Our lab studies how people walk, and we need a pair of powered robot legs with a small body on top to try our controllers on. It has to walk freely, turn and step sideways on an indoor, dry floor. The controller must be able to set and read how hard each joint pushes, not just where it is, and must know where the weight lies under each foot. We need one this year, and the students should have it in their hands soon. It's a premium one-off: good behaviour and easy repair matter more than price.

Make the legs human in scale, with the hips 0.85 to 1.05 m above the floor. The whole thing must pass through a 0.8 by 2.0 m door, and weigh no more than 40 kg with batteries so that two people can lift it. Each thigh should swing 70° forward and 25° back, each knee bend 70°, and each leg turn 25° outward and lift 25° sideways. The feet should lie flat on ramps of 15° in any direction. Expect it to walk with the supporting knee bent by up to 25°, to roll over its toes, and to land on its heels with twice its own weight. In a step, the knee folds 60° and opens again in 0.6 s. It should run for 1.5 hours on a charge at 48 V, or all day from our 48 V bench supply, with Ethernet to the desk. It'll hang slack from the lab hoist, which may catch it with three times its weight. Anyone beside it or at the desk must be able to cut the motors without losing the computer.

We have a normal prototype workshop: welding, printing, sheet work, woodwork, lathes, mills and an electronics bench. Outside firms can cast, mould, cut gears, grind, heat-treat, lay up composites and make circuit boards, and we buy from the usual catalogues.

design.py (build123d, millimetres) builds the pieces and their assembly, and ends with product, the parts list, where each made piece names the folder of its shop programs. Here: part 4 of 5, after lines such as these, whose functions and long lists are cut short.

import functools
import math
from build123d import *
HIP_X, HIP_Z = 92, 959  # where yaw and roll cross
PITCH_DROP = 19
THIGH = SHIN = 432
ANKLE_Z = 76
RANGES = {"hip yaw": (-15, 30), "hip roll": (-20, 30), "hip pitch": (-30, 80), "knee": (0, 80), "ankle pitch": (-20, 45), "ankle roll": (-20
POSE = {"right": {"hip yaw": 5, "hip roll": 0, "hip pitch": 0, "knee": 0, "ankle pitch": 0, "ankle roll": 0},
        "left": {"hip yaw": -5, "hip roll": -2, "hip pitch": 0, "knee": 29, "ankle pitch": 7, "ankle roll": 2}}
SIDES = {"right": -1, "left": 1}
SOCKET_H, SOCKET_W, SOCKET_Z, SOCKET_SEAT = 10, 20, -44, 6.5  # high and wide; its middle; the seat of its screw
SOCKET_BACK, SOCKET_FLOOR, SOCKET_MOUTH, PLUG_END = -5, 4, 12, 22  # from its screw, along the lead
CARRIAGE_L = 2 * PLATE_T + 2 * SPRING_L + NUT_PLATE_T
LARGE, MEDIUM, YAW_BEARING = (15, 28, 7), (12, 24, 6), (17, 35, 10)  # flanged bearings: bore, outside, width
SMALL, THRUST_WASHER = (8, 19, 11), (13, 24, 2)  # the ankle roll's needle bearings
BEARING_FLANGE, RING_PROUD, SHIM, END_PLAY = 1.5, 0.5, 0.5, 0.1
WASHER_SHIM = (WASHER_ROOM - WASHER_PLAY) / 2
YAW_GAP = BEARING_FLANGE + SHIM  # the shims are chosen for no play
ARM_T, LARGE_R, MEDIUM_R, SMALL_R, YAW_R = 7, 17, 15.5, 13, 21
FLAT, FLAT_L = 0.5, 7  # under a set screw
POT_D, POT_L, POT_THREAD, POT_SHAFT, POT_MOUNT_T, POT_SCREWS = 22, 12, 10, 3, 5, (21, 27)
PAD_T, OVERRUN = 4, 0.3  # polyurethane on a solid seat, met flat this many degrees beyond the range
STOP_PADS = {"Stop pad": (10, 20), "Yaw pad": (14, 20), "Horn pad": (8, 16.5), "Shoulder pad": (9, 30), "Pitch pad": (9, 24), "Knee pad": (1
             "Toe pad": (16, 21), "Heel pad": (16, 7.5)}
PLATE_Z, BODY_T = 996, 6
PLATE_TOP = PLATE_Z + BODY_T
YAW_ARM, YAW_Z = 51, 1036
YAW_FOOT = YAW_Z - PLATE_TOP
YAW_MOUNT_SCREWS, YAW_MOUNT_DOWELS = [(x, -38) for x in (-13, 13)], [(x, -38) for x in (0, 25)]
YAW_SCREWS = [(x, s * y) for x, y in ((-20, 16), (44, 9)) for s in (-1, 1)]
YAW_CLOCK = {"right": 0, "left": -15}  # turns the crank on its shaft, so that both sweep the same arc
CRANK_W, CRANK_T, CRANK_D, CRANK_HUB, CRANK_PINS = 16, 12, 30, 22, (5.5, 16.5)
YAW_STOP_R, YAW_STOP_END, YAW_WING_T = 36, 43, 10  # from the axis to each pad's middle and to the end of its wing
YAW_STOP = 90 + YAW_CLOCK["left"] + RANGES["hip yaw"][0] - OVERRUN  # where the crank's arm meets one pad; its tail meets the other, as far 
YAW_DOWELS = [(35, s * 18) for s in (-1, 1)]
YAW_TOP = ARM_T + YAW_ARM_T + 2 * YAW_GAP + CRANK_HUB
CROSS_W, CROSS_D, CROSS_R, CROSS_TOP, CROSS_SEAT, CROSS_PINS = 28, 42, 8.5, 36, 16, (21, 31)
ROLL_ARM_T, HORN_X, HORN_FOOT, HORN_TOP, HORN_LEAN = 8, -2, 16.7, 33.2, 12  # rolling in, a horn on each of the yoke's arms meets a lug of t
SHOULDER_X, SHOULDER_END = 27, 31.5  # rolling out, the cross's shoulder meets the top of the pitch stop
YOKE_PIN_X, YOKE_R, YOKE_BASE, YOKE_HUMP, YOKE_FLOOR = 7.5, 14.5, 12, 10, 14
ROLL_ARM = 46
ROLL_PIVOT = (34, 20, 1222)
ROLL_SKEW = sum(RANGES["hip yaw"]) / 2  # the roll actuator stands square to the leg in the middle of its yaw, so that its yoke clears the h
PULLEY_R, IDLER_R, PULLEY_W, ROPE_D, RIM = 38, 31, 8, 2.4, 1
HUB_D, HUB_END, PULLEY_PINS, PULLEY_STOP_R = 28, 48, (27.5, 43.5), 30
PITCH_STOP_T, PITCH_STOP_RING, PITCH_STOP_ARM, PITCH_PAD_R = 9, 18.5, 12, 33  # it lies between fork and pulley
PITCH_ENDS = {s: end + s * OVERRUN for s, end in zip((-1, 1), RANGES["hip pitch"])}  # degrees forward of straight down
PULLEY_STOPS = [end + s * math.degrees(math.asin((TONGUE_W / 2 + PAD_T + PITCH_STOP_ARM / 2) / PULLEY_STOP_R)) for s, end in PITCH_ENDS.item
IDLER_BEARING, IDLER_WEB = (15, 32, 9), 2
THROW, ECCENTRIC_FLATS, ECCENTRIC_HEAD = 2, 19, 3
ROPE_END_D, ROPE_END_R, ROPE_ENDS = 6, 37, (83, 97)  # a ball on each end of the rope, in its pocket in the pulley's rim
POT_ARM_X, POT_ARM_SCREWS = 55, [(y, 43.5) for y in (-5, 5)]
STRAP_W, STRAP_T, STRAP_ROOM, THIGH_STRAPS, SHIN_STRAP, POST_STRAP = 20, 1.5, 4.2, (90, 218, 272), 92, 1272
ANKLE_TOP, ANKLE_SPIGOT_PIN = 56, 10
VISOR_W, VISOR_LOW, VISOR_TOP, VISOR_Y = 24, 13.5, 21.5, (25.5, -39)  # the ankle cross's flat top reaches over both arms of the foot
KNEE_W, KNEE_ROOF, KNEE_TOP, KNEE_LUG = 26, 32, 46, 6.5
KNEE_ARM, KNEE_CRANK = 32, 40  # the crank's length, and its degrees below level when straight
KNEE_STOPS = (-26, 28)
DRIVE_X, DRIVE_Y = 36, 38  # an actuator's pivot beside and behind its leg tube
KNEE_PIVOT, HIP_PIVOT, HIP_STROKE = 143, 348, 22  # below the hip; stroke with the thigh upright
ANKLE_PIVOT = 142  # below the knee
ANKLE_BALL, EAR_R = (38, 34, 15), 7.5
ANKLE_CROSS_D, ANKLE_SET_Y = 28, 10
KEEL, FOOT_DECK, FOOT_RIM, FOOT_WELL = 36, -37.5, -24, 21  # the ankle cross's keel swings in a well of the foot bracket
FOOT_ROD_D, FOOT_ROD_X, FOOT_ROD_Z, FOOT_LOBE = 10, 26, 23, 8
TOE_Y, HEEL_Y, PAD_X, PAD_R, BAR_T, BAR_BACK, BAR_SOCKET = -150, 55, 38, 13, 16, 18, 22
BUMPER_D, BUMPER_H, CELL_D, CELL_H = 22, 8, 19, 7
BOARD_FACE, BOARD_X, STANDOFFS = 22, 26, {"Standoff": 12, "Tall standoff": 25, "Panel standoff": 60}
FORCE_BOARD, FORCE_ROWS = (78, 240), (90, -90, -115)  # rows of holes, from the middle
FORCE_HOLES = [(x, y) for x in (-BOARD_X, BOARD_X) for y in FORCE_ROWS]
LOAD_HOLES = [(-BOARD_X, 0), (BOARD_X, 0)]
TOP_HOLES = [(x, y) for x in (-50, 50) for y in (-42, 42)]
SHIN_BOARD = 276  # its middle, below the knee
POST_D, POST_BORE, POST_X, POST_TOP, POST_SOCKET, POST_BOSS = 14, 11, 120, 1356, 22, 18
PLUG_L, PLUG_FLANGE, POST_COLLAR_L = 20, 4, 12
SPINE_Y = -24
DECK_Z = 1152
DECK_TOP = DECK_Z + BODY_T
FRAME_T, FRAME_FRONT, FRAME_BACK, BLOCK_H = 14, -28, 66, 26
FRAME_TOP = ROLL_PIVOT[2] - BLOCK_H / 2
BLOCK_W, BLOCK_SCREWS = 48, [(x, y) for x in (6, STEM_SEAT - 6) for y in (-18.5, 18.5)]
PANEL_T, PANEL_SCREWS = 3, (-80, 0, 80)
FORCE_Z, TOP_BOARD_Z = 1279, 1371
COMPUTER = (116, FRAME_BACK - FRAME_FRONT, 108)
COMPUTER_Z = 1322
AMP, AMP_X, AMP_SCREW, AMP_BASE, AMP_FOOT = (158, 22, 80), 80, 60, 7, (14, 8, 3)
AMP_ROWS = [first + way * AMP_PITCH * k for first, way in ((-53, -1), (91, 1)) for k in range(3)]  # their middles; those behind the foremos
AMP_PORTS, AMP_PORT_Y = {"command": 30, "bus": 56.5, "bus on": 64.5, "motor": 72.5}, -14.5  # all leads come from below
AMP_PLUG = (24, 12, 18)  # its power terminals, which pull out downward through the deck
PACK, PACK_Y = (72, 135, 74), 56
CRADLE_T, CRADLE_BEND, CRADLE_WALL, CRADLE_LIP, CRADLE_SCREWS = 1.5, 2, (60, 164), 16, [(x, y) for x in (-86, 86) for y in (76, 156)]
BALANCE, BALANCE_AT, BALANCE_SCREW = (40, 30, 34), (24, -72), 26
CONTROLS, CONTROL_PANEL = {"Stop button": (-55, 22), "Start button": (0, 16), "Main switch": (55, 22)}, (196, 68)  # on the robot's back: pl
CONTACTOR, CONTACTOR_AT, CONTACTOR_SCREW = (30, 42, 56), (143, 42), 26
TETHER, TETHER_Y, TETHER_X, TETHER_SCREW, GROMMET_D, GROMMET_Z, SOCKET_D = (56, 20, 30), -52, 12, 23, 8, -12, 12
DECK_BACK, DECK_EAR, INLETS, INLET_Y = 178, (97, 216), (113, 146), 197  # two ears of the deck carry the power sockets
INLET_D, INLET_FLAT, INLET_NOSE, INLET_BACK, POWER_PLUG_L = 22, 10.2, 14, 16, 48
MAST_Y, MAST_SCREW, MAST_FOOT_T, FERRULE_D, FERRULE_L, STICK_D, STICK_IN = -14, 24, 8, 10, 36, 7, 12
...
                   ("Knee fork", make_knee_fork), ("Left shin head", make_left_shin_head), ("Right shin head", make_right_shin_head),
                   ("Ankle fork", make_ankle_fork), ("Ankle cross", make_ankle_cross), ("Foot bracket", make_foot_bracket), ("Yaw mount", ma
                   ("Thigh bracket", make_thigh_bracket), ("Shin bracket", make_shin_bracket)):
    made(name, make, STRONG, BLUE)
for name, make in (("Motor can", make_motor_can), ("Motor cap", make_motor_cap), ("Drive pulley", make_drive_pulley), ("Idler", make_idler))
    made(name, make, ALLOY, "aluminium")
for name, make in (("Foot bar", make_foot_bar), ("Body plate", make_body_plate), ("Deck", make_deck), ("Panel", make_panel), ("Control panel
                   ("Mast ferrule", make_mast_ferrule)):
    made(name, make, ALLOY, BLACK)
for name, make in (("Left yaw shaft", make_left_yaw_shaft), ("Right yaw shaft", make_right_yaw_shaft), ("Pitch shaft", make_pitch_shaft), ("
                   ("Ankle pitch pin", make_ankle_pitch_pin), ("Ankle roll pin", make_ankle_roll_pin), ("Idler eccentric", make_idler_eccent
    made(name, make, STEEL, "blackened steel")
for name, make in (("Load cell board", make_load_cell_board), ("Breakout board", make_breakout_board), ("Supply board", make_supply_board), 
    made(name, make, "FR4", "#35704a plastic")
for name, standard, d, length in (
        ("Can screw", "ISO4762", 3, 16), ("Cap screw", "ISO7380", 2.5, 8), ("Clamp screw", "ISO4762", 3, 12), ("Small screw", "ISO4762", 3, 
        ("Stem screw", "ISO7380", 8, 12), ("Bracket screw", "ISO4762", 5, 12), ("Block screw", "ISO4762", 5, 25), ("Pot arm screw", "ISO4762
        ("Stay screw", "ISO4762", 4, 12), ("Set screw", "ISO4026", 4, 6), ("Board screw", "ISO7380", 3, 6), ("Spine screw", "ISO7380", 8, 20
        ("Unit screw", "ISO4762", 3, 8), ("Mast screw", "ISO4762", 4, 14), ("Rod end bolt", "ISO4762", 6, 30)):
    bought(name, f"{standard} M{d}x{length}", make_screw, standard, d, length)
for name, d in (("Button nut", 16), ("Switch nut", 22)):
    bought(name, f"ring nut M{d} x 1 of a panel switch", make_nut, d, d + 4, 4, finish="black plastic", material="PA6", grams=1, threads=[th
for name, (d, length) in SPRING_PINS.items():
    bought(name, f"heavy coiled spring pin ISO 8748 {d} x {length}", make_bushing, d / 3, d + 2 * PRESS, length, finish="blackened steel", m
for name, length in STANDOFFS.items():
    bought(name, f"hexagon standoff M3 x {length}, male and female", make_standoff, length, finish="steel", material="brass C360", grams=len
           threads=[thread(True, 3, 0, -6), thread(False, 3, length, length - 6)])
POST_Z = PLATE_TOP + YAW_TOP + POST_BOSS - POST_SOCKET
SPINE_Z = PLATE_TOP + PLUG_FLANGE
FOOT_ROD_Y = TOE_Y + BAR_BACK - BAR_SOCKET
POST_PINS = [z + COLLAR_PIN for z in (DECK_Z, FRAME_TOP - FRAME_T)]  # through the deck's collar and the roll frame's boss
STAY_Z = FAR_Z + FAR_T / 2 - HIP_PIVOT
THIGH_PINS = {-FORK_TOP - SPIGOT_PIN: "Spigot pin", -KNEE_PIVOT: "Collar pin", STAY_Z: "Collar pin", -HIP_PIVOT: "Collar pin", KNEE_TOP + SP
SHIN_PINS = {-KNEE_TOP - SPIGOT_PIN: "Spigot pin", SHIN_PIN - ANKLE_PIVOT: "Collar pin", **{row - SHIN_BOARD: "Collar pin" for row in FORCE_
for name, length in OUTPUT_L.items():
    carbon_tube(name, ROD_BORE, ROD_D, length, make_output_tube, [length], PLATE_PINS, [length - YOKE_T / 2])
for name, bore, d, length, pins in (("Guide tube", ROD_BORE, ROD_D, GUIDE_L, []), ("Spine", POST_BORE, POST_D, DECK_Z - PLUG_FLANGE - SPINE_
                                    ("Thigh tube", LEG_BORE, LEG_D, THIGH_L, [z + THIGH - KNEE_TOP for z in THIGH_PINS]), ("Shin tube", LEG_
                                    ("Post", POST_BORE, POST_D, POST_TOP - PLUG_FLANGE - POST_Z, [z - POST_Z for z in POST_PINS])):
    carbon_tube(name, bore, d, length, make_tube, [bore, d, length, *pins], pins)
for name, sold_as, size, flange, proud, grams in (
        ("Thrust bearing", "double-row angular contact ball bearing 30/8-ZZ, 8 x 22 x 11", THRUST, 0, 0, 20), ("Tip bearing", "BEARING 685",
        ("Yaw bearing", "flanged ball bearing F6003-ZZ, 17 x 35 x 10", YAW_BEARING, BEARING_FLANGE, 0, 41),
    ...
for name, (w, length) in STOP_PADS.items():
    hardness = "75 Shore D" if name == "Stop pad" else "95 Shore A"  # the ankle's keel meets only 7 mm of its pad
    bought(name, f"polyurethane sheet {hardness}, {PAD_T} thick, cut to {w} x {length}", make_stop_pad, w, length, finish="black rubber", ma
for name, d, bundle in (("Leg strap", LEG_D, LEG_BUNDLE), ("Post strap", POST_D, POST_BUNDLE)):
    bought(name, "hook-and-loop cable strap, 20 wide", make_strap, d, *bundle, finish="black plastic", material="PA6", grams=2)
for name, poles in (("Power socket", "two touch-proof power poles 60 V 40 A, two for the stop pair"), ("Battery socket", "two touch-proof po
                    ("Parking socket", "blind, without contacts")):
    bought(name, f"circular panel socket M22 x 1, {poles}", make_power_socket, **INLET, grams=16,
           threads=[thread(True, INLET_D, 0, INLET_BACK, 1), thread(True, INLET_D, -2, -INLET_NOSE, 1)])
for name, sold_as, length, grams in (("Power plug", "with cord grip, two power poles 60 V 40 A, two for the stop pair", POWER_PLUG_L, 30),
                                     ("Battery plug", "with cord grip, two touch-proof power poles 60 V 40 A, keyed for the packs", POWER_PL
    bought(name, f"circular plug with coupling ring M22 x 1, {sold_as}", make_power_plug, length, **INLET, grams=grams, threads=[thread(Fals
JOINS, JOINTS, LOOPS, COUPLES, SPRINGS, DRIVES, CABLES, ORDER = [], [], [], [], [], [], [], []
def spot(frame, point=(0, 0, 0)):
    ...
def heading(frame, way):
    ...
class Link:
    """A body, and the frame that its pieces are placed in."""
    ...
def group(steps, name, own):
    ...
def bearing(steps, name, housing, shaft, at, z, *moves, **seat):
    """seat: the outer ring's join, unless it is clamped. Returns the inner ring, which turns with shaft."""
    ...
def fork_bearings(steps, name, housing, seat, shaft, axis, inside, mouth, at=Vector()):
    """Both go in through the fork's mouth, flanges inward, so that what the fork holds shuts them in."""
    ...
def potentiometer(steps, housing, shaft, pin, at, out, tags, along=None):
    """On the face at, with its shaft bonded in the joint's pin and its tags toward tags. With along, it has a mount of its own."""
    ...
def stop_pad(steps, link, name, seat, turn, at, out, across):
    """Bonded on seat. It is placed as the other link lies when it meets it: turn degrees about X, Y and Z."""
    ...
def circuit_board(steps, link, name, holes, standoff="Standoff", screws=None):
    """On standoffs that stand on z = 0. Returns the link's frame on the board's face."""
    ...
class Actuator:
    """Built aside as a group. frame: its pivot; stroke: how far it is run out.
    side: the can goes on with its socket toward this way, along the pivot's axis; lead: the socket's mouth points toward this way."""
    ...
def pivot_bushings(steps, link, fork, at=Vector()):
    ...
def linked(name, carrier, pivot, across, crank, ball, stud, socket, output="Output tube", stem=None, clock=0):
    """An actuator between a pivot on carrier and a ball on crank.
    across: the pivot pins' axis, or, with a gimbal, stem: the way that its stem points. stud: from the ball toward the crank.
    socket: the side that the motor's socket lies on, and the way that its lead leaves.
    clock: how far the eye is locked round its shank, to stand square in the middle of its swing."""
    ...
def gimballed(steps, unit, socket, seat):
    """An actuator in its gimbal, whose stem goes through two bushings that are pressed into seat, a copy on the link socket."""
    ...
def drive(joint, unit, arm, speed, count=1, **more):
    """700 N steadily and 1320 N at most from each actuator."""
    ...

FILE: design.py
class Leg:
    def __init__(self, side):
        self.side, self.s = side, SIDES[side]
        s, pose, self.pots, self.units = self.s, POSE[side], {}, {}
        self.out = X * s
        link, chain = torso, []
        for joint, body, drop, axis in (("hip yaw", "hip cross", None, s * Z), ("hip roll", "roll yoke", 0, -s * Y), ("hip pitch", "thigh", PITCH_DROP, -X),
                                        ("knee", "shin", THIGH, X), ("ankle pitch", "ankle cross", SHIN, -X), ("ankle roll", "foot", 0, -s * Y)):
            at = (s * HIP_X, 0, HIP_Z) if drop is None else (0, 0, -drop)
            child = Link(f"{side} {body}", link.frame * Location(at) * Location((0, 0, 0), axis, pose[joint]))
            child.joint(f"{side} {joint}", "hinge", link, axis, range=[end - pose[joint] for end in RANGES[joint]])
            chain.append(link := child)
        self.cross, self.yoke, self.thigh, self.shin, self.ankle, self.foot = chain

    def hip(self, steps):
        s, out, cross, yoke = self.s, self.out, self.cross, self.yoke
        base = torso.within(Location((s * HIP_X, 0, PLATE_TOP), (0, 0, 90 - 90 * s)))
        own = []
        self.bracket = base.step(own, base.put("Yaw bracket"))[0]
        rings = fork_bearings(own, "Yaw bearing", base, self.bracket, cross, Z, YAW_GAP + CRANK_HUB / 2, -X, Z * (ARM_T + YAW_GAP + CRANK_HUB / 2))
        for k in (-1, 1):
            stop_pad(own, base, "Yaw pad", self.bracket, (0, 0, k * YAW_STOP), (YAW_STOP_R, -k * YAW_SEAT, YAW_WING - CRANK_HUB / 2 - 0.75), k * Y, X)
        base.fit(steps, "Mount dowel", [(x, y, -BODY_T) for x, y in YAW_DOWELS], Z, glue=body_plate)
        base.step(steps, group(steps, f"{self.side} yaw bracket", own), Z * 30)
        base.fit(steps, "Bracket screw", [(x, y, ARM_T) for x, y in YAW_SCREWS], Z)
        block = cross.within(Location((0, 0, 0), (0, 0, 90 - 90 * s)))
        self.crank = block.within(Location((0, 0, 0), (0, 0, YAW_CLOCK[self.side])))
        crank = block.step(steps, self.crank.put("Yaw crank", (0, 0, CRANK_Z)), Y * 60)[0]
        block.step(steps, [block.put("Shim", (0, 0, z)) for z in (CRANK_Z - SHIM, CRANK_Z + CRANK_HUB)], Y * 60)
        shaft = block.put(f"{self.side.title()} yaw shaft", glue=[*rings, crank])
        block.step(steps, shaft, -Z * 80)
        self.crank.pins(steps, "Short hub pin", [(0, 0, CRANK_Z + z) for z in CRANK_PINS], -X, [crank, shaft])
        own = []
        body = block.step(own, block.put("Hip cross", glue=shaft))[0]
        for k in (-1, 1):
            stop_pad(own, block, "Horn pad", body, (0, ROLL_IN + HORN_LEAN, 0), (HORN_X + PAD_T, k * (YOKE_IN + YOKE_OUT) / 2, (HORN_FOOT + HORN_TOP) / 2), -X, Y)
        stop_pad(own, block, "Shoulder pad", body, (0, -ROLL_OUT, 0), (SHOULDER_X, 0, PAD_T), -Z, X)
        block.step(steps, group(steps, f"{self.side} hip cross", own), -Z * 40)
        block.pins(steps, "Long hub pin", [(0, 0, z) for z in CROSS_PINS], Y, [body, shaft])
        self.pots["hip yaw"] = potentiometer(steps, base, cross, shaft, (0, 0, YAW_TOP), Z, -s * Y, -Y)

        own = []
        fork = self.roll_yoke = yoke.step(own, yoke.put("Roll yoke", x=out))[0]
        rings = fork_bearings(own, "Medium bearing", yoke, fork, cross, Y, YOKE_IN, Z)
        yoke.step(steps, group(steps, f"{self.side} roll yoke", own), -Z * 50)
        pin = cross.fit(steps, "Hip roll pin", [(0, 0, 0)], Y, 50, x=-out, glue=rings)[0]
        cross.pins(steps, "Yoke pin", [(0, 0, 0)], out, [body, pin])
        self.pots["hip roll"] = potentiometer(steps, yoke, cross, pin, (0, YOKE_OUT, 0), Y, out, -Z)

    def yaw_actuator(self, steps):
        s = self.s
        seat = torso.within(Location((0, 0, 0), (0, 0, 90 + 90 * s)) * YAW_MOUNT)
        seat.fit(steps, "Mount dowel", [(YAW_FOOT + BODY_T, y, z) for z, y in YAW_MOUNT_DOWELS], -X, glue=body_plate)
        mount = seat.step(steps, seat.put("Yaw mount"), -X * 40)[0]
        seat.fit(steps, "Bracket screw", [(YAW_FOOT - 6, y, z) for z, y in YAW_MOUNT_SCREWS], -X)
        pivot_bushings(steps, seat, mount)
        unit = self.units["hip yaw"] = linked(f"{self.side} hip yaw", seat, (0, 0, 0), X, self.crank, (0, YAW_ARM, YAW_Z - HIP_Z), -Z, (Z, s * Y), "Yaw output tube")
        unit.place(steps, seat)
        unit.bolt(steps)
        drive(f"{self.side} hip yaw", unit, YAW_ARM, 315)

    def thigh_link(self, steps):
        s, out, side, thigh, yoke, own = self.s, self.out, self.side, self.thigh, self.yoke, []
        tube = self.thigh_tube = thigh.step(own, thigh.put("Thigh tube", (0, 0, KNEE_TOP - THIGH)))[0]

        def pinned(z, fitting):
            thigh.pins(own, THIGH_PINS[z], [(0, 0, z)], -Y, fitting)

        top, *_, bottom = THIGH_PINS
        pinned(STAY_Z, thigh.step(own, thigh.put("Thigh stay", (0, 0, STAY_Z), s * Z, out, glue=tube), Z * 170))
        self.units["knee"] = linked(f"{side} knee", thigh, (-s * DRIVE_X, DRIVE_Y, -KNEE_PIVOT), -X, self.shin, (-s * DRIVE_X, *KNEE_BALL), out, (-out, -Y))
        self.units["hip pitch"] = Actuator(f"{side} hip pitch", thigh.name, thigh.frame * aimed((s * DRIVE_X, DRIVE_Y, -HIP_PIVOT), Z, -out), HIP_STROKE, out, -Y)
        for joint, drop, way, travel in (("hip pitch", HIP_PIVOT, 1, -320), ("knee", KNEE_PIVOT, -1, 440)):
            seat, aside = thigh.within(aimed((0, 0, -drop), s * way * Z, way * out)), []
            bracket = seat.step(aside, seat.put("Thigh bracket", glue=tube))[0]
            pivot_bushings(aside, seat, bracket, Vector(DRIVE_X, DRIVE_Y))
            self.units[joint].place(aside, seat)
            thigh.step(own, group(own, f"{side} {joint} drive", aside), Z * travel)
            pinned(-drop, bracket)
        away = Vector(s * STAY_OUT.X, STAY_OUT.Y)
        thigh.fit(own, "Stay screw", [Vector(s * STAY_AT.X, STAY_AT.Y, STAY_Z) + away * STAY_WALL], away)
        fork = thigh.put("Hip fork", z=-Z, x=out, glue=tube)
        pinned(top, thigh.step(own, fork, Z * 40))
        rings = fork_bearings(own, "Large bearing", thigh, fork, yoke, X, FORK_IN, Z)
        knee = thigh.within(Location((0, 0, -THIGH)))
        fork = knee.put("Knee fork", glue=tube)
        pinned(bottom, knee.step(own, fork, -Z * 40))
        self.knee_rings = fork_bearings(own, "Large bearing", knee, fork, self.shin, X, KNEE_IN, -Z)
        knee.fit(own, "Long stop", [(0, KNEE_STOPS[0], KNEE_ROOF)], -Z)
        knee.fit(own, "Knee pad", [(0, KNEE_STOPS[1], KNEE_ROOF)], -Z, 10, x=X, glue=fork)
        thigh.step(steps, group(steps, f"{self.side} thigh", own), -Z * 60)

        axle = yoke.within(aimed((0, 0, -PITCH_DROP), out, s * Y))
        shaft = axle.put("Pitch shaft", glue=[*rings, self.roll_yoke])
        axle.step(steps, shaft, Z * 80)
        yoke.pins(steps, "Long hub pin", [(k * YOKE_PIN_X, 0, -PITCH_DROP) for k in (-1, 1)], -Y, [self.roll_yoke, shaft])
        own = []
        self.pulley = axle.step(own, axle.put("Drive pulley", glue=shaft))[0]
        ring = axle.within(aimed((0, 0, PITCH_STOP_X + PITCH_STOP_T / 2), -s * Z, -s * X))
        stop = axle.step(own, ring.put("Pitch stop", (0, 0, -PITCH_STOP_T / 2)), -Z * 20)[0]
        axle.fit(own, "Pulley screw", [(*polar(PULLEY_STOP_R, -s * angle - 90), DRIVE_X + PULLEY_W / 2) for angle in PULLEY_STOPS], Z)
        for k, end in PITCH_ENDS.items():
            stop_pad(own, ring, "Pitch pad", stop, (0, 0, end - 90), (PITCH_PAD_R, k * PITCH_SEAT_AT, 0), -k * Y, Z)
        axle.step(steps, group(steps, f"{self.side} drive pulley", own), Z * 40)
        axle.pins(steps, "Short hub pin", [(0, 0, z) for z in PULLEY_PINS], s * X, [self.pulley, shaft])
        self.pitch_shaft = shaft

    def shin_link(self, steps):
        s, out, shin, ankle, foot, own = self.s, self.out, self.shin, self.ankle, self.foot, []
        tube = self.shin_tube = shin.step(own, shin.put("Shin tube", (0, 0, ANKLE_TOP - SHIN)))[0]
        clamps = [shin.step(own, shin.put("Board clamp", (0, 0, row - SHIN_BOARD), glue=tube), -Z * 220) for row in FORCE_ROWS[:2]]
        self.shin_bracket = shin.fit(own, "Shin bracket", [(0, 0, -ANKLE_PIVOT)], Z, 120, glue=tube)[0]
        head = shin.fit(own, f"{self.side.title()} shin head", [(0, 0, 0)], Z, 40, glue=tube)
        low = shin.within(Location((0, 0, -SHIN)))
        fork = low.put("Ankle fork", glue=tube)
        low.step(own, fork, -Z * 40)
        for (z, name), fitting in zip(SHIN_PINS.items(), (head, self.shin_bracket, *clamps)):
            shin.pins(own, name, [(0, 0, z)], -Y, fitting)
        for name, angle, end in zip(("Heel pad", "Toe pad"), PITCH_STOPS, VISOR_Y):
            stop_pad(own, low, name, fork, (-angle, 0, 0), (0, end - math.copysign(STOP_PADS[name][1] / 2, end), PITCH_SEAT), -Z, X)
        rings = fork_bearings(own, "Medium bearing", low, fork, ankle, X, FORK_IN, -Z)
        shin.step(steps, group(steps, f"{self.side} shin", own), -Z * 60)
        pin = shin.fit(steps, "Knee pin", [(0, 0, 0)], out, 40, x=-Y, glue=self.knee_rings)[0]
        shin.fit(steps, "Set screw", [(0, FLAT - LARGE[0] / 2 - 6, 0)], -Y)
        self.pots["knee"] = potentiometer(steps, self.thigh, shin, pin, out * KNEE_OUT - Z * THIGH, out, Z, Z)

        ankle.step(steps, ankle.put("Ankle cross"), -Z * 40)
        pin = ankle.fit(steps, "Ankle pitch pin", [(0, 0, 0)], out, 50, x=Y, glue=rings)[0]
        self.pots["ankle pitch"] = potentiometer(steps, shin, ankle, pin, out * FORK_OUT - Z * SHIN, out, Z, Z)
        own = []
        bracket = foot.step(own, foot.put("Foot bracket"))[0]
        rings = fork_bearings(own, "Small bearing", foot, bracket, ankle, Y, FOOT_IN, Z)
        for k in (-1, 1):
            shim = foot.step(own, foot.put("Foot shim", Y * k * FOOT_IN, -k * Y, glue=bracket), -k * Y * 2, Z * 45)
            foot.step(own, foot.put("Thrust washer", Y * k * (FOOT_IN - WASHER_SHIM), -k * Y, glue=shim), -k * Y * 2, Z * 45)
            foot.step(own, foot.put("Stop pad", (k * FOOT_WELL, 0, FOOT_RIM - STOP_PADS["Stop pad"][0] / 2), -k * X, Z, glue=bracket), Z * 50)
        sole = foot.within(Location((0, 0, -ANKLE_Z)))
        rods = sole.fit(own, "Foot rod", [(k * FOOT_ROD_X, FOOT_ROD_Y, FOOT_ROD_Z) for k in (-1, 1)], Y, 190, glue=bracket)
        for y, way in ((TOE_Y, -Y), (HEEL_Y, Y)):
            sole.step(own, sole.put("Foot bar", (0, y, BAR_Z), Z, Z.cross(way), glue=rods), way * 30)
            for name, z in (("Load cell", BUMPER_H), ("Bumper", 0)):
                sole.step(own, [sole.put(name, (k * PAD_X, y, z)) for k in (-1, 1)], -Z * 20)
        foot.step(steps, group(steps, f"{self.side} foot", own), -Z * 50)
        pin = ankle.fit(steps, "Ankle roll pin", [(0, 0, 0)], -Y, 55, x=-Z, glue=rings)[0]
        ankle.fit(steps, "Set screw", [(0, ANKLE_SET_Y, FLAT - SMALL[0] / 2 - 6)], -Z, 50)
        self.pots["ankle roll"] = potentiometer(steps, foot, ankle, pin, (0, -FOOT_OUT, 0), -Y, -out, -Z)

    def leg_actuators(self, steps):
        s, out, side, thigh, shin = self.s, self.out, self.side, self.thigh, self.shin
        for k, joint, other, arm, speed in ((-1, "ankle pitch", "ankle roll", 33.3, 504), (1, "ankle roll", "ankle pitch", ANKLE_BALL[0], 418)):
            name = f"{side} {'inner' if k < 0 else 'outer'} ankle"
            unit = self.units[joint] = linked(name, shin, (k * s * DRIVE_X, DRIVE_Y, -ANKLE_PIVOT), None, self.foot, (k * s * ANKLE_BALL[0], *ANKLE_BALL[1:]), -k * out, (k * out, -Y), "Ankle output tube", -Y)
            gimballed(steps, unit, shin, self.shin_bracket)
            unit.bolt(steps)
            drive(f"{side} {joint}", unit, arm, speed, 2, **{"with": f"{side} {other}"})

        unit = self.units["knee"]
        unit.bolt(steps)
        drive(f"{side} knee", unit, KNEE_ARM, 504)

        unit = self.units["hip pitch"]
        drive(f"{side} hip pitch", unit, PULLEY_R, 420)

        idler = Link(f"{side} idler", thigh.frame * aimed((s * DRIVE_X, *IDLER_AT), out))
        idler.joint(f"{side} idler", "hinge", thigh, -s * Z)
        own = []
        wheel = idler.step(own, idler.put("Idler"))[0]
        ring = bearing(own, "Idler bearing", idler, thigh, (0, 0, -IDLER_BEARING[2] / 2), Z, Z * 20, glue=wheel)
        thigh.step(own, thigh.put("Idler eccentric", (s * IDLER_BOSS, *IDLER_AT), out, Y, glue=ring), -out * 20)
        thigh.step(steps, group(steps, f"{side} idler", own), out * 2, -Y * 90)
        thigh.fit(steps, "Idler screw", [(s * (IDLER_BOSS + ECCENTRIC_TOP), IDLER_Y + THROW, -KNEE_PIVOT)], out)
        rope = thigh.put("Rope", (s * DRIVE_X, 0, 0))
        rim = [Vector(0, *polar(1, angle)) for angle in ROPE_ENDS]
        ends = [self.yoke.put("Rope end", out * DRIVE_X - Z * PITCH_DROP + way * ROPE_END_R, way, X, glue=self.pulley) for way in rim]
        anchor = unit.carriage.put("Rope anchor", unit.yoke_end)
        steps.append({"put": [rope, anchor, *ends], "in_place": "threaded"})
        COUPLES.append({"follows": f"{side} idler", "drive": f"{side} hip pitch", "between": [wheel, self.pulley], "belt": rope})
        COUPLES.append({"follows": f"{side} hip pitch stroke", "drive": f"{side} hip pitch", "ratio": math.radians(PULLEY_R), "cable": True})

        arm = thigh.within(aimed((0, 0, 0), out, -s * Y))
        arm.fit(steps, "Pot arm", [(0, 0, 0)], Z)
        arm.fit(steps, "Pot arm screw", [(x, y, POT_ARM_X + POT_MOUNT_T) for x, y in POT_ARM_SCREWS], Z, 50)
        self.pots["hip pitch"] = potentiometer(steps, arm, self.yoke, self.pitch_shaft, (0, 0, POT_ARM_X), Z, s * X)

    def roll_actuator(self, steps):
        s, out = self.s, self.out
        x, y, z = ROLL_PIVOT
        off_middle, seat = POSE[self.side]["hip yaw"] - ROLL_SKEW, torso.within(Location((0, 0, z)) * block_place(s))
        unit = self.units["hip roll"] = linked(f"{self.side} hip roll", torso, (s * x, y, z), None, self.yoke, (-s * ROLL_ARM, 0, -PITCH_DROP), out, (Y, out), stem=heading(seat.frame, X), clock=s * off_middle)
        own = []
        block = seat.step(own, seat.put("Roll block"))[0]
        gimballed(own, unit, torso, block)
        unit.case.step(steps, group(steps, unit.name + " unit", own), -Z * 320)
        seat.fit(steps, "Block screw", BLOCK_SCREWS, Z)
        unit.bolt(steps)
        drive(f"{self.side} hip roll", unit, ROLL_ARM, 350)

    def boards(self, steps):
        rows = lambda *picked: [(x, y) for x, y in FORCE_HOLES if y in picked]
        top, low, lowest = FORCE_ROWS
        straps = [self.thigh.put("Leg strap", (0, 0, -z), tie=self.thigh_tube) for z in THIGH_STRAPS]
        straps += [self.shin.put("Leg strap", (0, 0, -SHIN_STRAP), tie=self.shin_tube), torso.put("Post strap", (self.s * POST_X, 0, POST_STRAP), Z, self.out, tie=self.post)]
        steps.append({"put": straps, "in_place": "tied"})
        self.thigh_board = circuit_board(steps, self.thigh.within(aimed((0, -BOARD_FACE, -KNEE_PIVOT - top), -Y, X)), "Force board", rows(top, lowest))
        face = self.shin_board = circuit_board(steps, self.shin.within(aimed((0, -BOARD_FACE, -SHIN_BOARD), -Y, X)), "Force board", rows(top, low), screws=[])
        self.cell_boards = [circuit_board(steps, face.within(Location((0, row, 0))), "Load cell board", LOAD_HOLES) for row in (top, low)]


def body_frame(steps):
    """Posts, deck and roll frame, on the body plate."""
    own = []
    spine = torso.step(own, torso.put("Spine", (0, SPINE_Y, SPINE_Z)))[0]
    torso.fit(own, "Post plug", [(0, SPINE_Y, SPINE_Z)], -Z, glue=spine)
    torso.fit(own, "Post plug", [(0, SPINE_Y, DECK_Z - PLUG_FLANGE)], Z, glue=spine)
    torso.step(steps, group(steps, "spine", own), Z * 80)
    torso.fit(steps, "Spine screw", [(0, SPINE_Y, PLATE_Z)], -Z)
    posts = [torso.fit(steps, "Post", [(leg.s * POST_X, 0, POST_Z)], Z, 40, glue=leg.bracket)[0] for leg in LEGS]
    for leg, post in zip(LEGS, posts):
        collar = torso.step(steps, torso.put("Post collar", (leg.s * POST_X, 0, DECK_Z), glue=post), Z * 230)
        torso.pins(steps, "Plate pin", [(leg.s * POST_X, 0, POST_PINS[0])], Y, collar)
    torso.fit(steps, "Deck", [(0, 0, DECK_Z)], Z, 220, glue=posts)
    torso.fit(steps, "Spine screw", [(0, SPINE_Y, DECK_TOP)], Z)
    frame = torso.fit(steps, "Roll frame", [(0, 0, FRAME_TOP)], Z, 220, glue=posts)
    torso.pins(steps, "Plate pin", [(leg.s * POST_X, 0, POST_PINS[1]) for leg in LEGS], Y, frame)
    for leg, post, turn in zip(LEGS, posts, (Y, X)):
        leg.post = post
        torso.fit(steps, "Post plug", [(leg.s * POST_X, 0, POST_TOP - PLUG_FLANGE)], Z, glue=post)
        torso.fit(steps, "Lifting eye", [(leg.s * POST_X, 0, POST_TOP)], Z, x=turn)


# The tether's inlet, a blind socket that parks the link plug while the tether is in, and one socket for each pack
INLET_PLUGS = [("Power socket", "Power plug"), ("Parking socket", "Link plug"), ("Battery socket", "Battery plug"), ("Battery socket", "Battery plug")]
INLET_X = sorted(s * x for x in INLETS for s in (-1, 1))


def upper_body(steps):
    """Panels, computer, boards, amplifiers and batteries. Returns the boards' faces."""
    faces = {}
    sides = {"front": torso.within(aimed((0, FRAME_FRONT, 0), -Y, X)), "rear": torso.within(aimed((0, FRAME_BACK, 0), Y, -X))}
    for side in sides.values():
        side.fit(steps, "Panel", [(0, 0, 0)], Z)
        side.fit(steps, "Panel screw", [(x, FRAME_TOP - FRAME_T / 2, PANEL_T) for x in PANEL_SCREWS], Z)
    torso.step(steps, torso.put("Balance sensor", (*BALANCE_AT, DECK_Z)), -Y * 80)
    torso.fit(steps, "Unit screw", [(BALANCE_AT[0] + s * BALANCE_SCREW, BALANCE_AT[1], DECK_Z - 3) for s in (-1, 1)], -Z, 12)
    for y in AMP_ROWS:
        for s in (-1, 1):
            amp = torso.within(amp_place(s, y))
            amp.step(steps, [amp.put("Amplifier case"), amp.put("Amplifier card")], Z * 100)
            amp.fit(steps, "Unit screw", [(u, v, AMP_FOOT[2]) for u, v in AMP_SCREWS], Z, 90)
            amp.step(steps, amp.put("Amplifier plug"), -Z * 14)
    for (name, _), x in zip(INLET_PLUGS, INLET_X):
        torso.step(steps, torso.put(name, (x, INLET_Y, DECK_Z)), -Z * 20)
        torso.fit(steps, "Switch nut", [(x, INLET_Y, DECK_TOP)], Z, 14)
    torso.fit(steps, "Contactor", [(*CONTACTOR_AT, DECK_TOP)], Z, 90)
    torso.fit(steps, "Panel screw", [(CONTACTOR_AT[0], CONTACTOR_AT[1] + s * CONTACTOR_SCREW, DECK_TOP + 2) for s in (-1, 1)], Z, 70)
    torso.fit(steps, "Computer", [(0, 0, COMPUTER_Z)], Z, 120)
    for name, side in sides.items():
        faces[name] = circuit_board(steps, side.within(Location((0, FORCE_Z, PANEL_T), (0, 0, -90))), "Force board", [(y, x) for x, y in CONTROL_HOLES], screws=None if name == "front" else [])
    top = Location((0, TOP_BOARD_Z, PANEL_T))
    faces["breakout"] = circuit_board(steps, sides["front"].within(top), "Breakout board", TOP_HOLES)
    faces["supply"] = circuit_board(steps, sides["rear"].within(top), "Supply board", TOP_HOLES, screws=[])
    faces["distribution"] = circuit_board(steps, faces["supply"], "Distribution board", TOP_HOLES, "Tall standoff")
    back = faces["rear"].within(Location((0, 0, 0), (0, 0, 90)))
    back.fit(steps, "Panel standoff", CONTROL_HOLES, Z)
    panel, own = back.within(Location((0, 0, STANDOFFS["Panel standoff"] + PANEL_T))), []
    panel.step(own, panel.put("Control panel", (0, 0, -PANEL_T)))
    for name, nut, seat, way in (("Stop button", "Switch nut", 0, Z), ("Start button", "Button nut", 0, Z), ("Main switch", "Switch nut", -PANEL_T, -Z)):
        faces[name] = panel.within(Location((CONTROLS[name][0], 0, seat)))
        faces[name].step(own, faces[name].put(name), way * 45)
        faces[name].fit(own, nut, [-way * PANEL_T], -way, 40)
    panel.step(steps, group(steps, "controls", own), Z * 60)
    panel.fit(steps, "Unit screw", CONTROL_HOLES, Z)
    own = []
    torso.step(own, torso.put("Battery cradle", (0, 0, DECK_Z)))
    for s in (-1, 1):
        torso.fit(own, "Battery", [(s * (PACK[0] / 2 + 0.1), PACK_Y, DECK_Z)], Z, 90)
    torso.step(steps, group(steps, "batteries", own), -Z * 4, Y * 160)
    torso.fit(steps, "Panel screw", [(x, y, DECK_Z - CRADLE_T) for x, y in CRADLE_SCREWS], -Z, 12)
    for (_, name), x in zip(INLET_PLUGS, INLET_X):
        torso.step(steps, torso.put(name, (x, INLET_Y, DECK_Z)), -Z * 14)
    return faces


def mast(steps):
    top = COMPUTER_Z + COMPUTER[2]
    foot = torso.fit(steps, "Mast foot", [(0, MAST_Y, top)], Z)[0]
    torso.fit(steps, "Mast screw", [(s * MAST_SCREW, MAST_Y, top + MAST_FOOT_T) for s in (-1, 1)], Z)
    ferrule = torso.fit(steps, "Mast ferrule", [(0, MAST_Y, top)], Z, glue=foot)[0]
    rod = torso.fit(steps, "Mast rod", [(0, MAST_Y, MAST_ROD_Z)], Z, glue=ferrule)[0]
    head = torso.within(aimed((0, MAST_Y, HUB_Z), -Y, X))
    hub = head.step(steps, head.put("Mast hub", glue=rod), Y * 30)[0]
    for s in (-1, 1):
        out = Vector(*polar(1, 90 + s * MAST_ANGLE))
        arm = head.fit(steps, "Mast arm", [out * (MARKER_D / 2 - STICK_IN)], out, glue=hub)[0]
        head.step(steps, head.put("Marker", out * MAST_ARM, Z, out.cross(Z), glue=arm), out * 30)


torso = Link("torso", Location())
LEGS = [Leg(side) for side in SIDES]
body_plate = torso.step(ORDER, torso.put("Body plate", (0, 0, PLATE_Z)))[0]
tether_block = torso.step(ORDER, torso.put("Tether block", (0, TETHER_Y, PLATE_Z)), -Z * 30)[0]
for s in (-1, 1):
    torso.step(ORDER, torso.put("Grommet", (s * TETHER_X, TETHER_Y + TETHER[1] / 2, PLATE_Z + GROMMET_Z), -Y, press=tether_block), Y * 12)
torso.fit(ORDER, "Stay screw", [(s * TETHER_SCREW, TETHER_Y, PLATE_TOP) for s in (-1, 1)], Z)
torso.fit(ORDER, "Tether socket", [(s * TETHER_X, TETHER_Y, PLATE_Z - TETHER[2]) for s in (-1, 1)], -Z)
for job in (Leg.hip, Leg.yaw_actuator):
    for leg in LEGS:
        job(leg, ORDER)
body_frame(ORDER)
for job in (Leg.thigh_link, Leg.roll_actuator, Leg.shin_link, Leg.leg_actuators, Leg.boards):
    for leg in LEGS:
        job(leg, ORDER)
FACES = upper_body(ORDER)
mast(ORDER)
FUSE_AT = Vector(-250, 260)
TETHER_END = FUSE_AT + Y * (FUSE_BOX_L + 40)
torso.fit(ORDER, "Tether fuse", [FUSE_AT], Z)
torso.fit(ORDER, "Tether plug", [TETHER_END], Z)


# ================================================================ harness
# The circuits, and the cables' ways behind the boards
# Rails
#   48 V: two 5 Ah packs, each with a 40 A fuse and a plug that comes off for charging; their two sockets are wired in series.
#   Or the tether: 2 x 4 mm2 and the stop pair, with a 30 A fuse at the supply's end and a plug with a cord grip at the robot's. The main switch takes one or the other, or neither.
#   48 V motor bus, 26 A with all twelve motors at their 90 W: through the 80 A contactor to four 15 A fuses, each with 2 x 1.5 mm2 to a stack of three amplifiers.
#   48 V logic, 3 A fuse, ahead of the contactor: to the supply board, and through the breakout board and the trunks to the force boards, each with a converter for +-12 V.
#   +-12 V and +-5 V from the supply board: to the breakout board, and by a lead of its own to the computer, which feeds the balance sensor.
#   The computer's ribbons carry signals and their ground, and no supply current. Its Ethernet comes in at the two sockets under the body plate.
# Starting and stopping
#   The start button pulls in a relay that holds itself, if the contactor's mirror contact and the computer's watchdog contact are shut. It charges the bus through 10 ohm,
#   and the contactor closes once the bus stands at three quarters of the supply. If that takes over half a second, the relay drops.
#   The stop button, the operator's stop at the tether's end (the link plug, without the tether) or the watchdog drops both, until the start button is pressed again.
#   The monitor lead gives the computer the supply's voltage, and a warning when its mean over a second is under 40 V. The logic is cut off only if that lasts for some 40 s.
# Drives and sensors
#   Each motor: its own amplifier (6 A, 12 A peak), by one lead of 3 x 1 mm2 and five Hall wires. There are no brakes and no fans.
#   Hip yaw and roll: force sensors and potentiometers to the torso's front (right hip) and rear (left hip) force board.
#   Hip pitch and knee: to the thigh's force board. Ankle: to the shin's. Load cells: two to each load cell board, which plugs into the shin's force board.
#   Force commands go out, and current commands and readings come back, by the trunks; the breakout board hands them to the computer, and by a pair of its own to each amplifier.
# Trunks
#   Breakout board to thigh: 40 pins, pin for pin.
#   Breakout board to a hip's force board: 1-10 to 1-10, 11-20 to 31-40.
#   Thigh to shin: 1-10 to 1-10, 11-18 to 31-38, 19-22 to 27-30, 23-24 to 39-40.
WHITE, GREY, DARK, RED = "#e6dfd0 plastic", "#9a948e plastic", "#4a4644 plastic", "#a02820 plastic"
MOTOR_LEAD, LEG_TRUNK, TRUNK, STACK_LEAD, PACK_LEAD, POLE = 7, 8, 7, 7, 10, 6  # diameters; a leg's trunk has 40 wires of 0.8, the others use fewer
FORCE_PLUGS = {"trunk": (0, 113), "onward": (0, -114), "force": (33, 52), "angle": (33, -52), "cells": (33, 8)}  # the last three on both sides
LOAD_PLUGS = {"cell": (16, -13), "out": (0, 13)}
BREAKOUT_PLUGS = {"leg": (64, 24), "hip": (64, -10), "amplifiers": (64, -31), "supply": (-30, -26), "computer": (0, 42)}
AMP_CHANNELS = {-1: (1, 2, 3, 0, 4, 5), 1: (2, 1, 0, 3, 4, 5)}  # the breakout board's pair for each amplifier, right and left: outer ankle, inner ankle, knee, hip pitch, roll, yaw
SUPPLY_PLUGS = {"in": (64, 15), "out": (-64, 15), "computer": (-64, -15)}

POWER_PLUGS = {"supply": (0, -1), "contactor": (0, 18), "front stack": (62, 31), "rear stack": (62, 17), "logic": (64, -24), "coil": (-66, -24),
               "stop": (-38, -44), "start": (-20, -44), "monitor": (0, -44), "watchdog": (20, -44), "remote stop": (38, -44)}  # the stacks' on both sides


def cable(d, finish, *legs):
    """Each leg is a link and the points that it carries."""
    CABLES.append({"d": d, "finish": finish, "through": [[link.name, spot(link.frame, point)] for link, *points in legs for point in points]})


def plug(board, at, side=1, rise=10):
    """Down onto a board's connector."""
    return board, (side * at[0], at[1], rise), (side * at[0], at[1], 0.5)


def backward(leg):
    return leg[0], *leg[:0:-1]


def motor(unit):
    return unit.socket, (SOCKET_H / 2, PLUG_END + 6, 0), (SOCKET_H / 2, PLUG_END - 0.5, 0)


def force_sensor(unit):
    return unit.sensor, (7, 0, CARRIAGE_L / 2), (13, 0, CARRIAGE_L / 2)


def pot_tags(pot):
    link, tags, way = pot
    return link, tags, tags + way * 4


def port(s, row, name, aside=0):
    """Down from an amplifier's socket, or from its plug."""
    x, z = AMP_PORTS[name] + aside, 0.5 - AMP_PLUG[2] * (name != "command")
    return torso.within(amp_place(s, AMP_ROWS[row])), (x, AMP_PORT_Y, z), (x, AMP_PORT_Y, min(z - 5, -16))


def inlet(k, x=0, y=0):
    """Up from the back of a power socket."""
    return torso, *[(INLET_X[k] + x, INLET_Y + y, DECK_Z + INLET_BACK + rise) for rise in (-0.5, 5)]


def cord_grip(k):
    """Down from its plug."""
    return torso, *[(INLET_X[k], INLET_Y, DECK_Z - POWER_PLUG_L - drop) for drop in (-0.5, 8)]


def computer_slot(s, y, z):
    """Into a card's socket, in the computer's side."""
    return torso, *[(s * (COMPUTER[0] / 2 + out), y, z) for out in (4, -4)]


def strapped(place, *heights):
    """Down through the straps on a leg tube."""
    return [(*LEG_BUNDLE[place], k * STRAP_W / 2 - z) for z in heights for k in (1, 0, -1)]


def on_post(s, side):
    """Down through a post's strap, in its front (-1) or rear (1) place."""
    x, y = POST_BUNDLE[1]
    return [(s * (POST_X + x), side * y, POST_STRAP + k * STRAP_W / 2) for k in (1, 0, -1)]


def leg_harness(leg):
    s, units, pots = leg.s, leg.units, leg.pots
    on = lambda link, *points: (link, *[(s * x, y, z) for x, y, z in points])
    thigh, shin, upper, lower = leg.thigh, leg.shin, leg.thigh_board, leg.shin_board
    top, middle, low = THIGH_STRAPS

    def behind_board(place):
        """Tied to the tube, and lifted over its two brackets."""
        x = LEG_BUNDLE[place][0]
        over = lambda z: (x, -BOARD_FACE - STRAP_ROOM, -z)
        return [*strapped(place, top), over(KNEE_PIVOT - 8), over(KNEE_PIVOT + 10), (x, LEG_BUNDLE[place][1] - 5, STAY_Z), *strapped(place, middle, low), over(HIP_PIVOT - 10), over(HIP_PIVOT + 8)]

    def across_the_hip(row, k):
        """Three motor leads lie side by side: each point with its step from one lead to the next."""
        way = [((27, -121, 1108), (0, 32, -2)), ((71, -113, 1112), (4, 22, -2)), ((114, -128, 1102), (9, 3, 2))] if s < 0 else [((145, -128, 1108), (3, 22, -6))]
        way += [((113, -141, 1077), (7, -3, -7)), ((68, -136, 1052), (4, -2, -8)), ((25, -111, 1005), (8, -1, -1)), ((23, -82, 950), (9, 0, -1))]
        beside = lambda *way: [Vector(at) + Vector(step) * k for at, step in way]
        return port(s, row, "motor"), on(torso, *beside(*way)), on(thigh, *beside(((-34, -48, -36), (10, -1, -1)), ((-18, -18, -61), (8, -3, 0))))

    inboard = [(-23, -17, -121), (-44, -30, -124), (-63, -27, -112), (-69, -9, -100)]  # from a strap, round into a motor's plug
    cable(MOTOR_LEAD, WHITE, *across_the_hip(2, 0), on(thigh, *strapped(0, top), *inboard), motor(units["knee"]))
    cable(MOTOR_LEAD, WHITE, *across_the_hip(1, 1), on(thigh, *behind_board(1), (-18, -36, -392), (-46, -36, -432)),
          on(shin, (-42, -26, -32), (-19, -13, -61), *strapped(0, SHIN_STRAP), *inboard), motor(units["ankle pitch"]))
    coil = [(26, -8, -121), (67, -11, -122), (106, -37, -103), (91, -50, -68), (60, -36, -68), (57, -12, -93)] if s < 0 else [(-x, y, z) for x, y, z in inboard]
    cable(MOTOR_LEAD, WHITE, *across_the_hip(0, 2), on(thigh, *behind_board(2), (14, -42, -399), (50, -36, -436)),
          on(shin, (44, -26, -34), (17, -14, -61), *strapped(4, SHIN_STRAP), *coil), motor(units["ankle roll"]))
    spare = [(44, -35, -392), (110, -30, -428), (181, -22, -479), (202, -17, -457), (189, -14, -423), (110, -21, -399), (77, -13, -392)] if s > 0 else [(24, -33, -385), (50, -30, -396), (65, -10, -394)]
    cable(MOTOR_LEAD, WHITE, port(s, 3, "motor"), on(torso, (160, 66, 1102), (170, 16, 1080), (182, -7, 1031), (184, -26, 974)),
          on(thigh, (72, -55, -24), (33, -46, -35), (12, -21, -60), *behind_board(3), *spare), motor(units["hip pitch"]))
    cable(MOTOR_LEAD, WHITE, port(s, 4, "motor"), on(torso, (162, 111, 1110), (177, 93, 1107), (191, 72, 1139), (177, 77, 1214), (148, 65, 1256), (96, 54, 1265)), motor(units["hip roll"]))

    loop = [(255, -42, 905), (285, -48, 850), (250, -48, 780)] if s < 0 else [(207, -45, 899), (215, -49, 845), (196, -44, 760)]
    cable(LEG_TRUNK, GREY, backward(plug(FACES["breakout"], BREAKOUT_PLUGS["leg"], s)),
          on(torso, (73, -77, 1387), (84, -87, 1357), (115, -57, 1331), (133, -11, 1308), *on_post(1, -1), (139, -5, 1238), (167, -20, 1196), (173, -23, 1110), (172, -27, 1011), (191, -44, 946), *loop),
          on(thigh, (74, -27, -242), (42, -15, -257), (22, -9, -247), *strapped(4, middle)[::-1], (19, -13, -183), (17, -28, -152), (17, -25, -128), (20, -20, -82), (11, -57, -61), (0, -80, -86), (-2, -68, -113)),
          plug(upper, FORCE_PLUGS["trunk"]))
    cable(TRUNK, WHITE, backward(plug(upper, FORCE_PLUGS["onward"])),
          on(thigh, (-17, -71, -336), (-50, -62, -302), (-62, -38, -262), (-44, -19, -239), (-23, -10, -245), *strapped(0, low), (-17, -25, -332), (-17, -28, -358), (-32, -50, -392), (-38, -60, -440)),
          on(shin, (-19, -42, -39), (-6, -17, -66), *strapped(2, SHIN_STRAP), (12, -20, -120), (33, -39, -126), (30, -63, -137), (12, -66, -154)), plug(lower, FORCE_PLUGS["trunk"]))

    cable(3, GREY, force_sensor(units["knee"]), on(thigh, (-78, 66, -238) if s < 0 else (-21, 89, -240), (-91, 52, -237), (-77, -14, -205), (-51, -57, -188)), plug(upper, FORCE_PLUGS["force"], -s))
    cable(3, GREY, force_sensor(units["hip pitch"]), on(thigh, (82, 30 - 35 * s, -262), (72, -35, -214), (50, -58, -190)), plug(upper, FORCE_PLUGS["force"], s))
    cable(2.5, GREY, pot_tags(pots["hip pitch"]), on(thigh, (78, -30, -14), (78, -28, -60), (60, -60, -150), (50, -58, -260)), plug(upper, FORCE_PLUGS["angle"], s))
    cable(2.5, GREY, pot_tags(pots["knee"]), on(thigh, (40, -13, -403), (46, -46, -372), (14, -62, -322), (-18, -58, -294)), plug(upper, FORCE_PLUGS["angle"], -s))
    for joint, k in (("ankle pitch", -1), ("ankle roll", 1)):
        cable(3, GREY, force_sensor(units[joint]), on(shin, *[(k * x, y, z) for x, y, z in ((51, 97, -250), (87, 48, -284), (80, -15, -270), (53, -58, -237))]), plug(lower, FORCE_PLUGS["force"], k * s))
    cable(2.5, GREY, pot_tags(pots["ankle pitch"]), on(shin, (45, -9, -398), (55, -52, -352)), plug(lower, FORCE_PLUGS["angle"], s))
    cable(2.5, GREY, pot_tags(pots["ankle roll"]), on(leg.foot, (-34, -38, -1), (-52, -28, 4)), on(shin, (-62, -44, -395), (-52, -58, -344)), plug(lower, FORCE_PLUGS["angle"], -s))
    for k in (-1, 1):
        side = lambda *points: [(k * x, y, z) for x, y, z in points]
        toe, heel = side(*[(PAD_X, y, BUMPER_H + CELL_H / 2 - ANKLE_Z) for y in (TOE_Y + CELL_D / 2, HEEL_Y - CELL_D / 2)])
        cable(2, GREY, on(leg.foot, toe, *side((36, -128, -64), (32, -104, -58), (34, -60, -51), (35, -52, -28))), on(shin, *side((30, -72, -420))), plug(leg.cell_boards[1], LOAD_PLUGS["cell"], k * s))
        cable(2, GREY, on(leg.foot, heel, *side((40, 31, -64), (50, 6, -40))), on(shin, *side((68, -22, -400), (52, -62, -300), (28, -68, -222))), plug(leg.cell_boards[0], LOAD_PLUGS["cell"], k * s))
    for board, k in zip(leg.cell_boards, (1, -1)):
        cable(3, WHITE, backward(plug(board, LOAD_PLUGS["out"])), (lower, (k * 22, 8 + k * 36, 30)), plug(lower, FORCE_PLUGS["cells"], k))

    # The right hip reports to the front board and the left hip to the rear one; their ways lie opposite.
    board = FACES["front" if s < 0 else "rear"]
    bay = 19 + 40 * s
    rise = lambda k: on(torso, (141 + 3 * k, -20 + 5 * k, 1140), (141 + 3 * k, -20 + 5 * k, 1175), *[(139, 8, 1226 + 4 * k)] * (s > 0), (134 + 2 * k, bay - 8 * s, 1234 + 4 * k))
    over = lambda k: (board, *[(x, k * y, z) for x, y, z in ((-8, 106, -23), (-43, 97, -23), (-45, 90, -6), (-42, 81, 14), (-36, 64, 21))])
    cable(2.5, GREY, pot_tags(pots["hip yaw"]), on(torso, (96, -28, 1067), (114, -26, 1089), (120, -22, 1121)), rise(0), (board, (39, -122, -9), (31, -122, 16), (33, -68, 21)), plug(board, FORCE_PLUGS["angle"], 1))
    cable(2.5, GREY, pot_tags(pots["hip roll"]), on(torso, (132, 52, 958), (164, 44, 972), (173, 8, 1010), (146, -5, 1089)), rise(1), over(-1), plug(board, FORCE_PLUGS["angle"], -1))
    yaw = units["hip yaw"]
    cable(3, GREY, force_sensor(yaw), (torso, (-s * 30, s * 112, 1070), (s * 90, s * 96, 1072), (s * 140, s * 40, 1100)), rise(2),
          (board, (27, -148, -8), (36, -118, 21), (36, -50, 26), (35, 34, 24)), plug(board, FORCE_PLUGS["force"], 1))
    cable(3, GREY, (units["hip roll"].sensor, (4.5, 0, CARRIAGE_L / 2 - SENSOR_BODY), (10, -3, 0)), (torso, (0, 20 + 22 * s, 1200), (-s * 10, 20 + 26 * s, 1228), (-s * 38, bay + 2 * s, 1244)), (board, (4, 78, -21)), over(1),
          plug(board, FORCE_PLUGS["force"], -1))
    if s < 0:
        way = [(-166, 140, 1104), (-186, 30, 1104), (-166, -84, 1090), (-130, -150, 1052), (-74, -152, 1028), (-2, -150, 1076), (36, -146, 1114), (91, -154, 1092), (146, -163, 1065), (171, -142, 1065)]
    else:
        way = [(140, 146, 1100), (84, 138, 1062), (-70, 138, 1058), (-145, 160, 1062), (-171, 142, 1065)]
    cable(MOTOR_LEAD, WHITE, port(s, 5, "motor"), (torso, *way), motor(yaw))
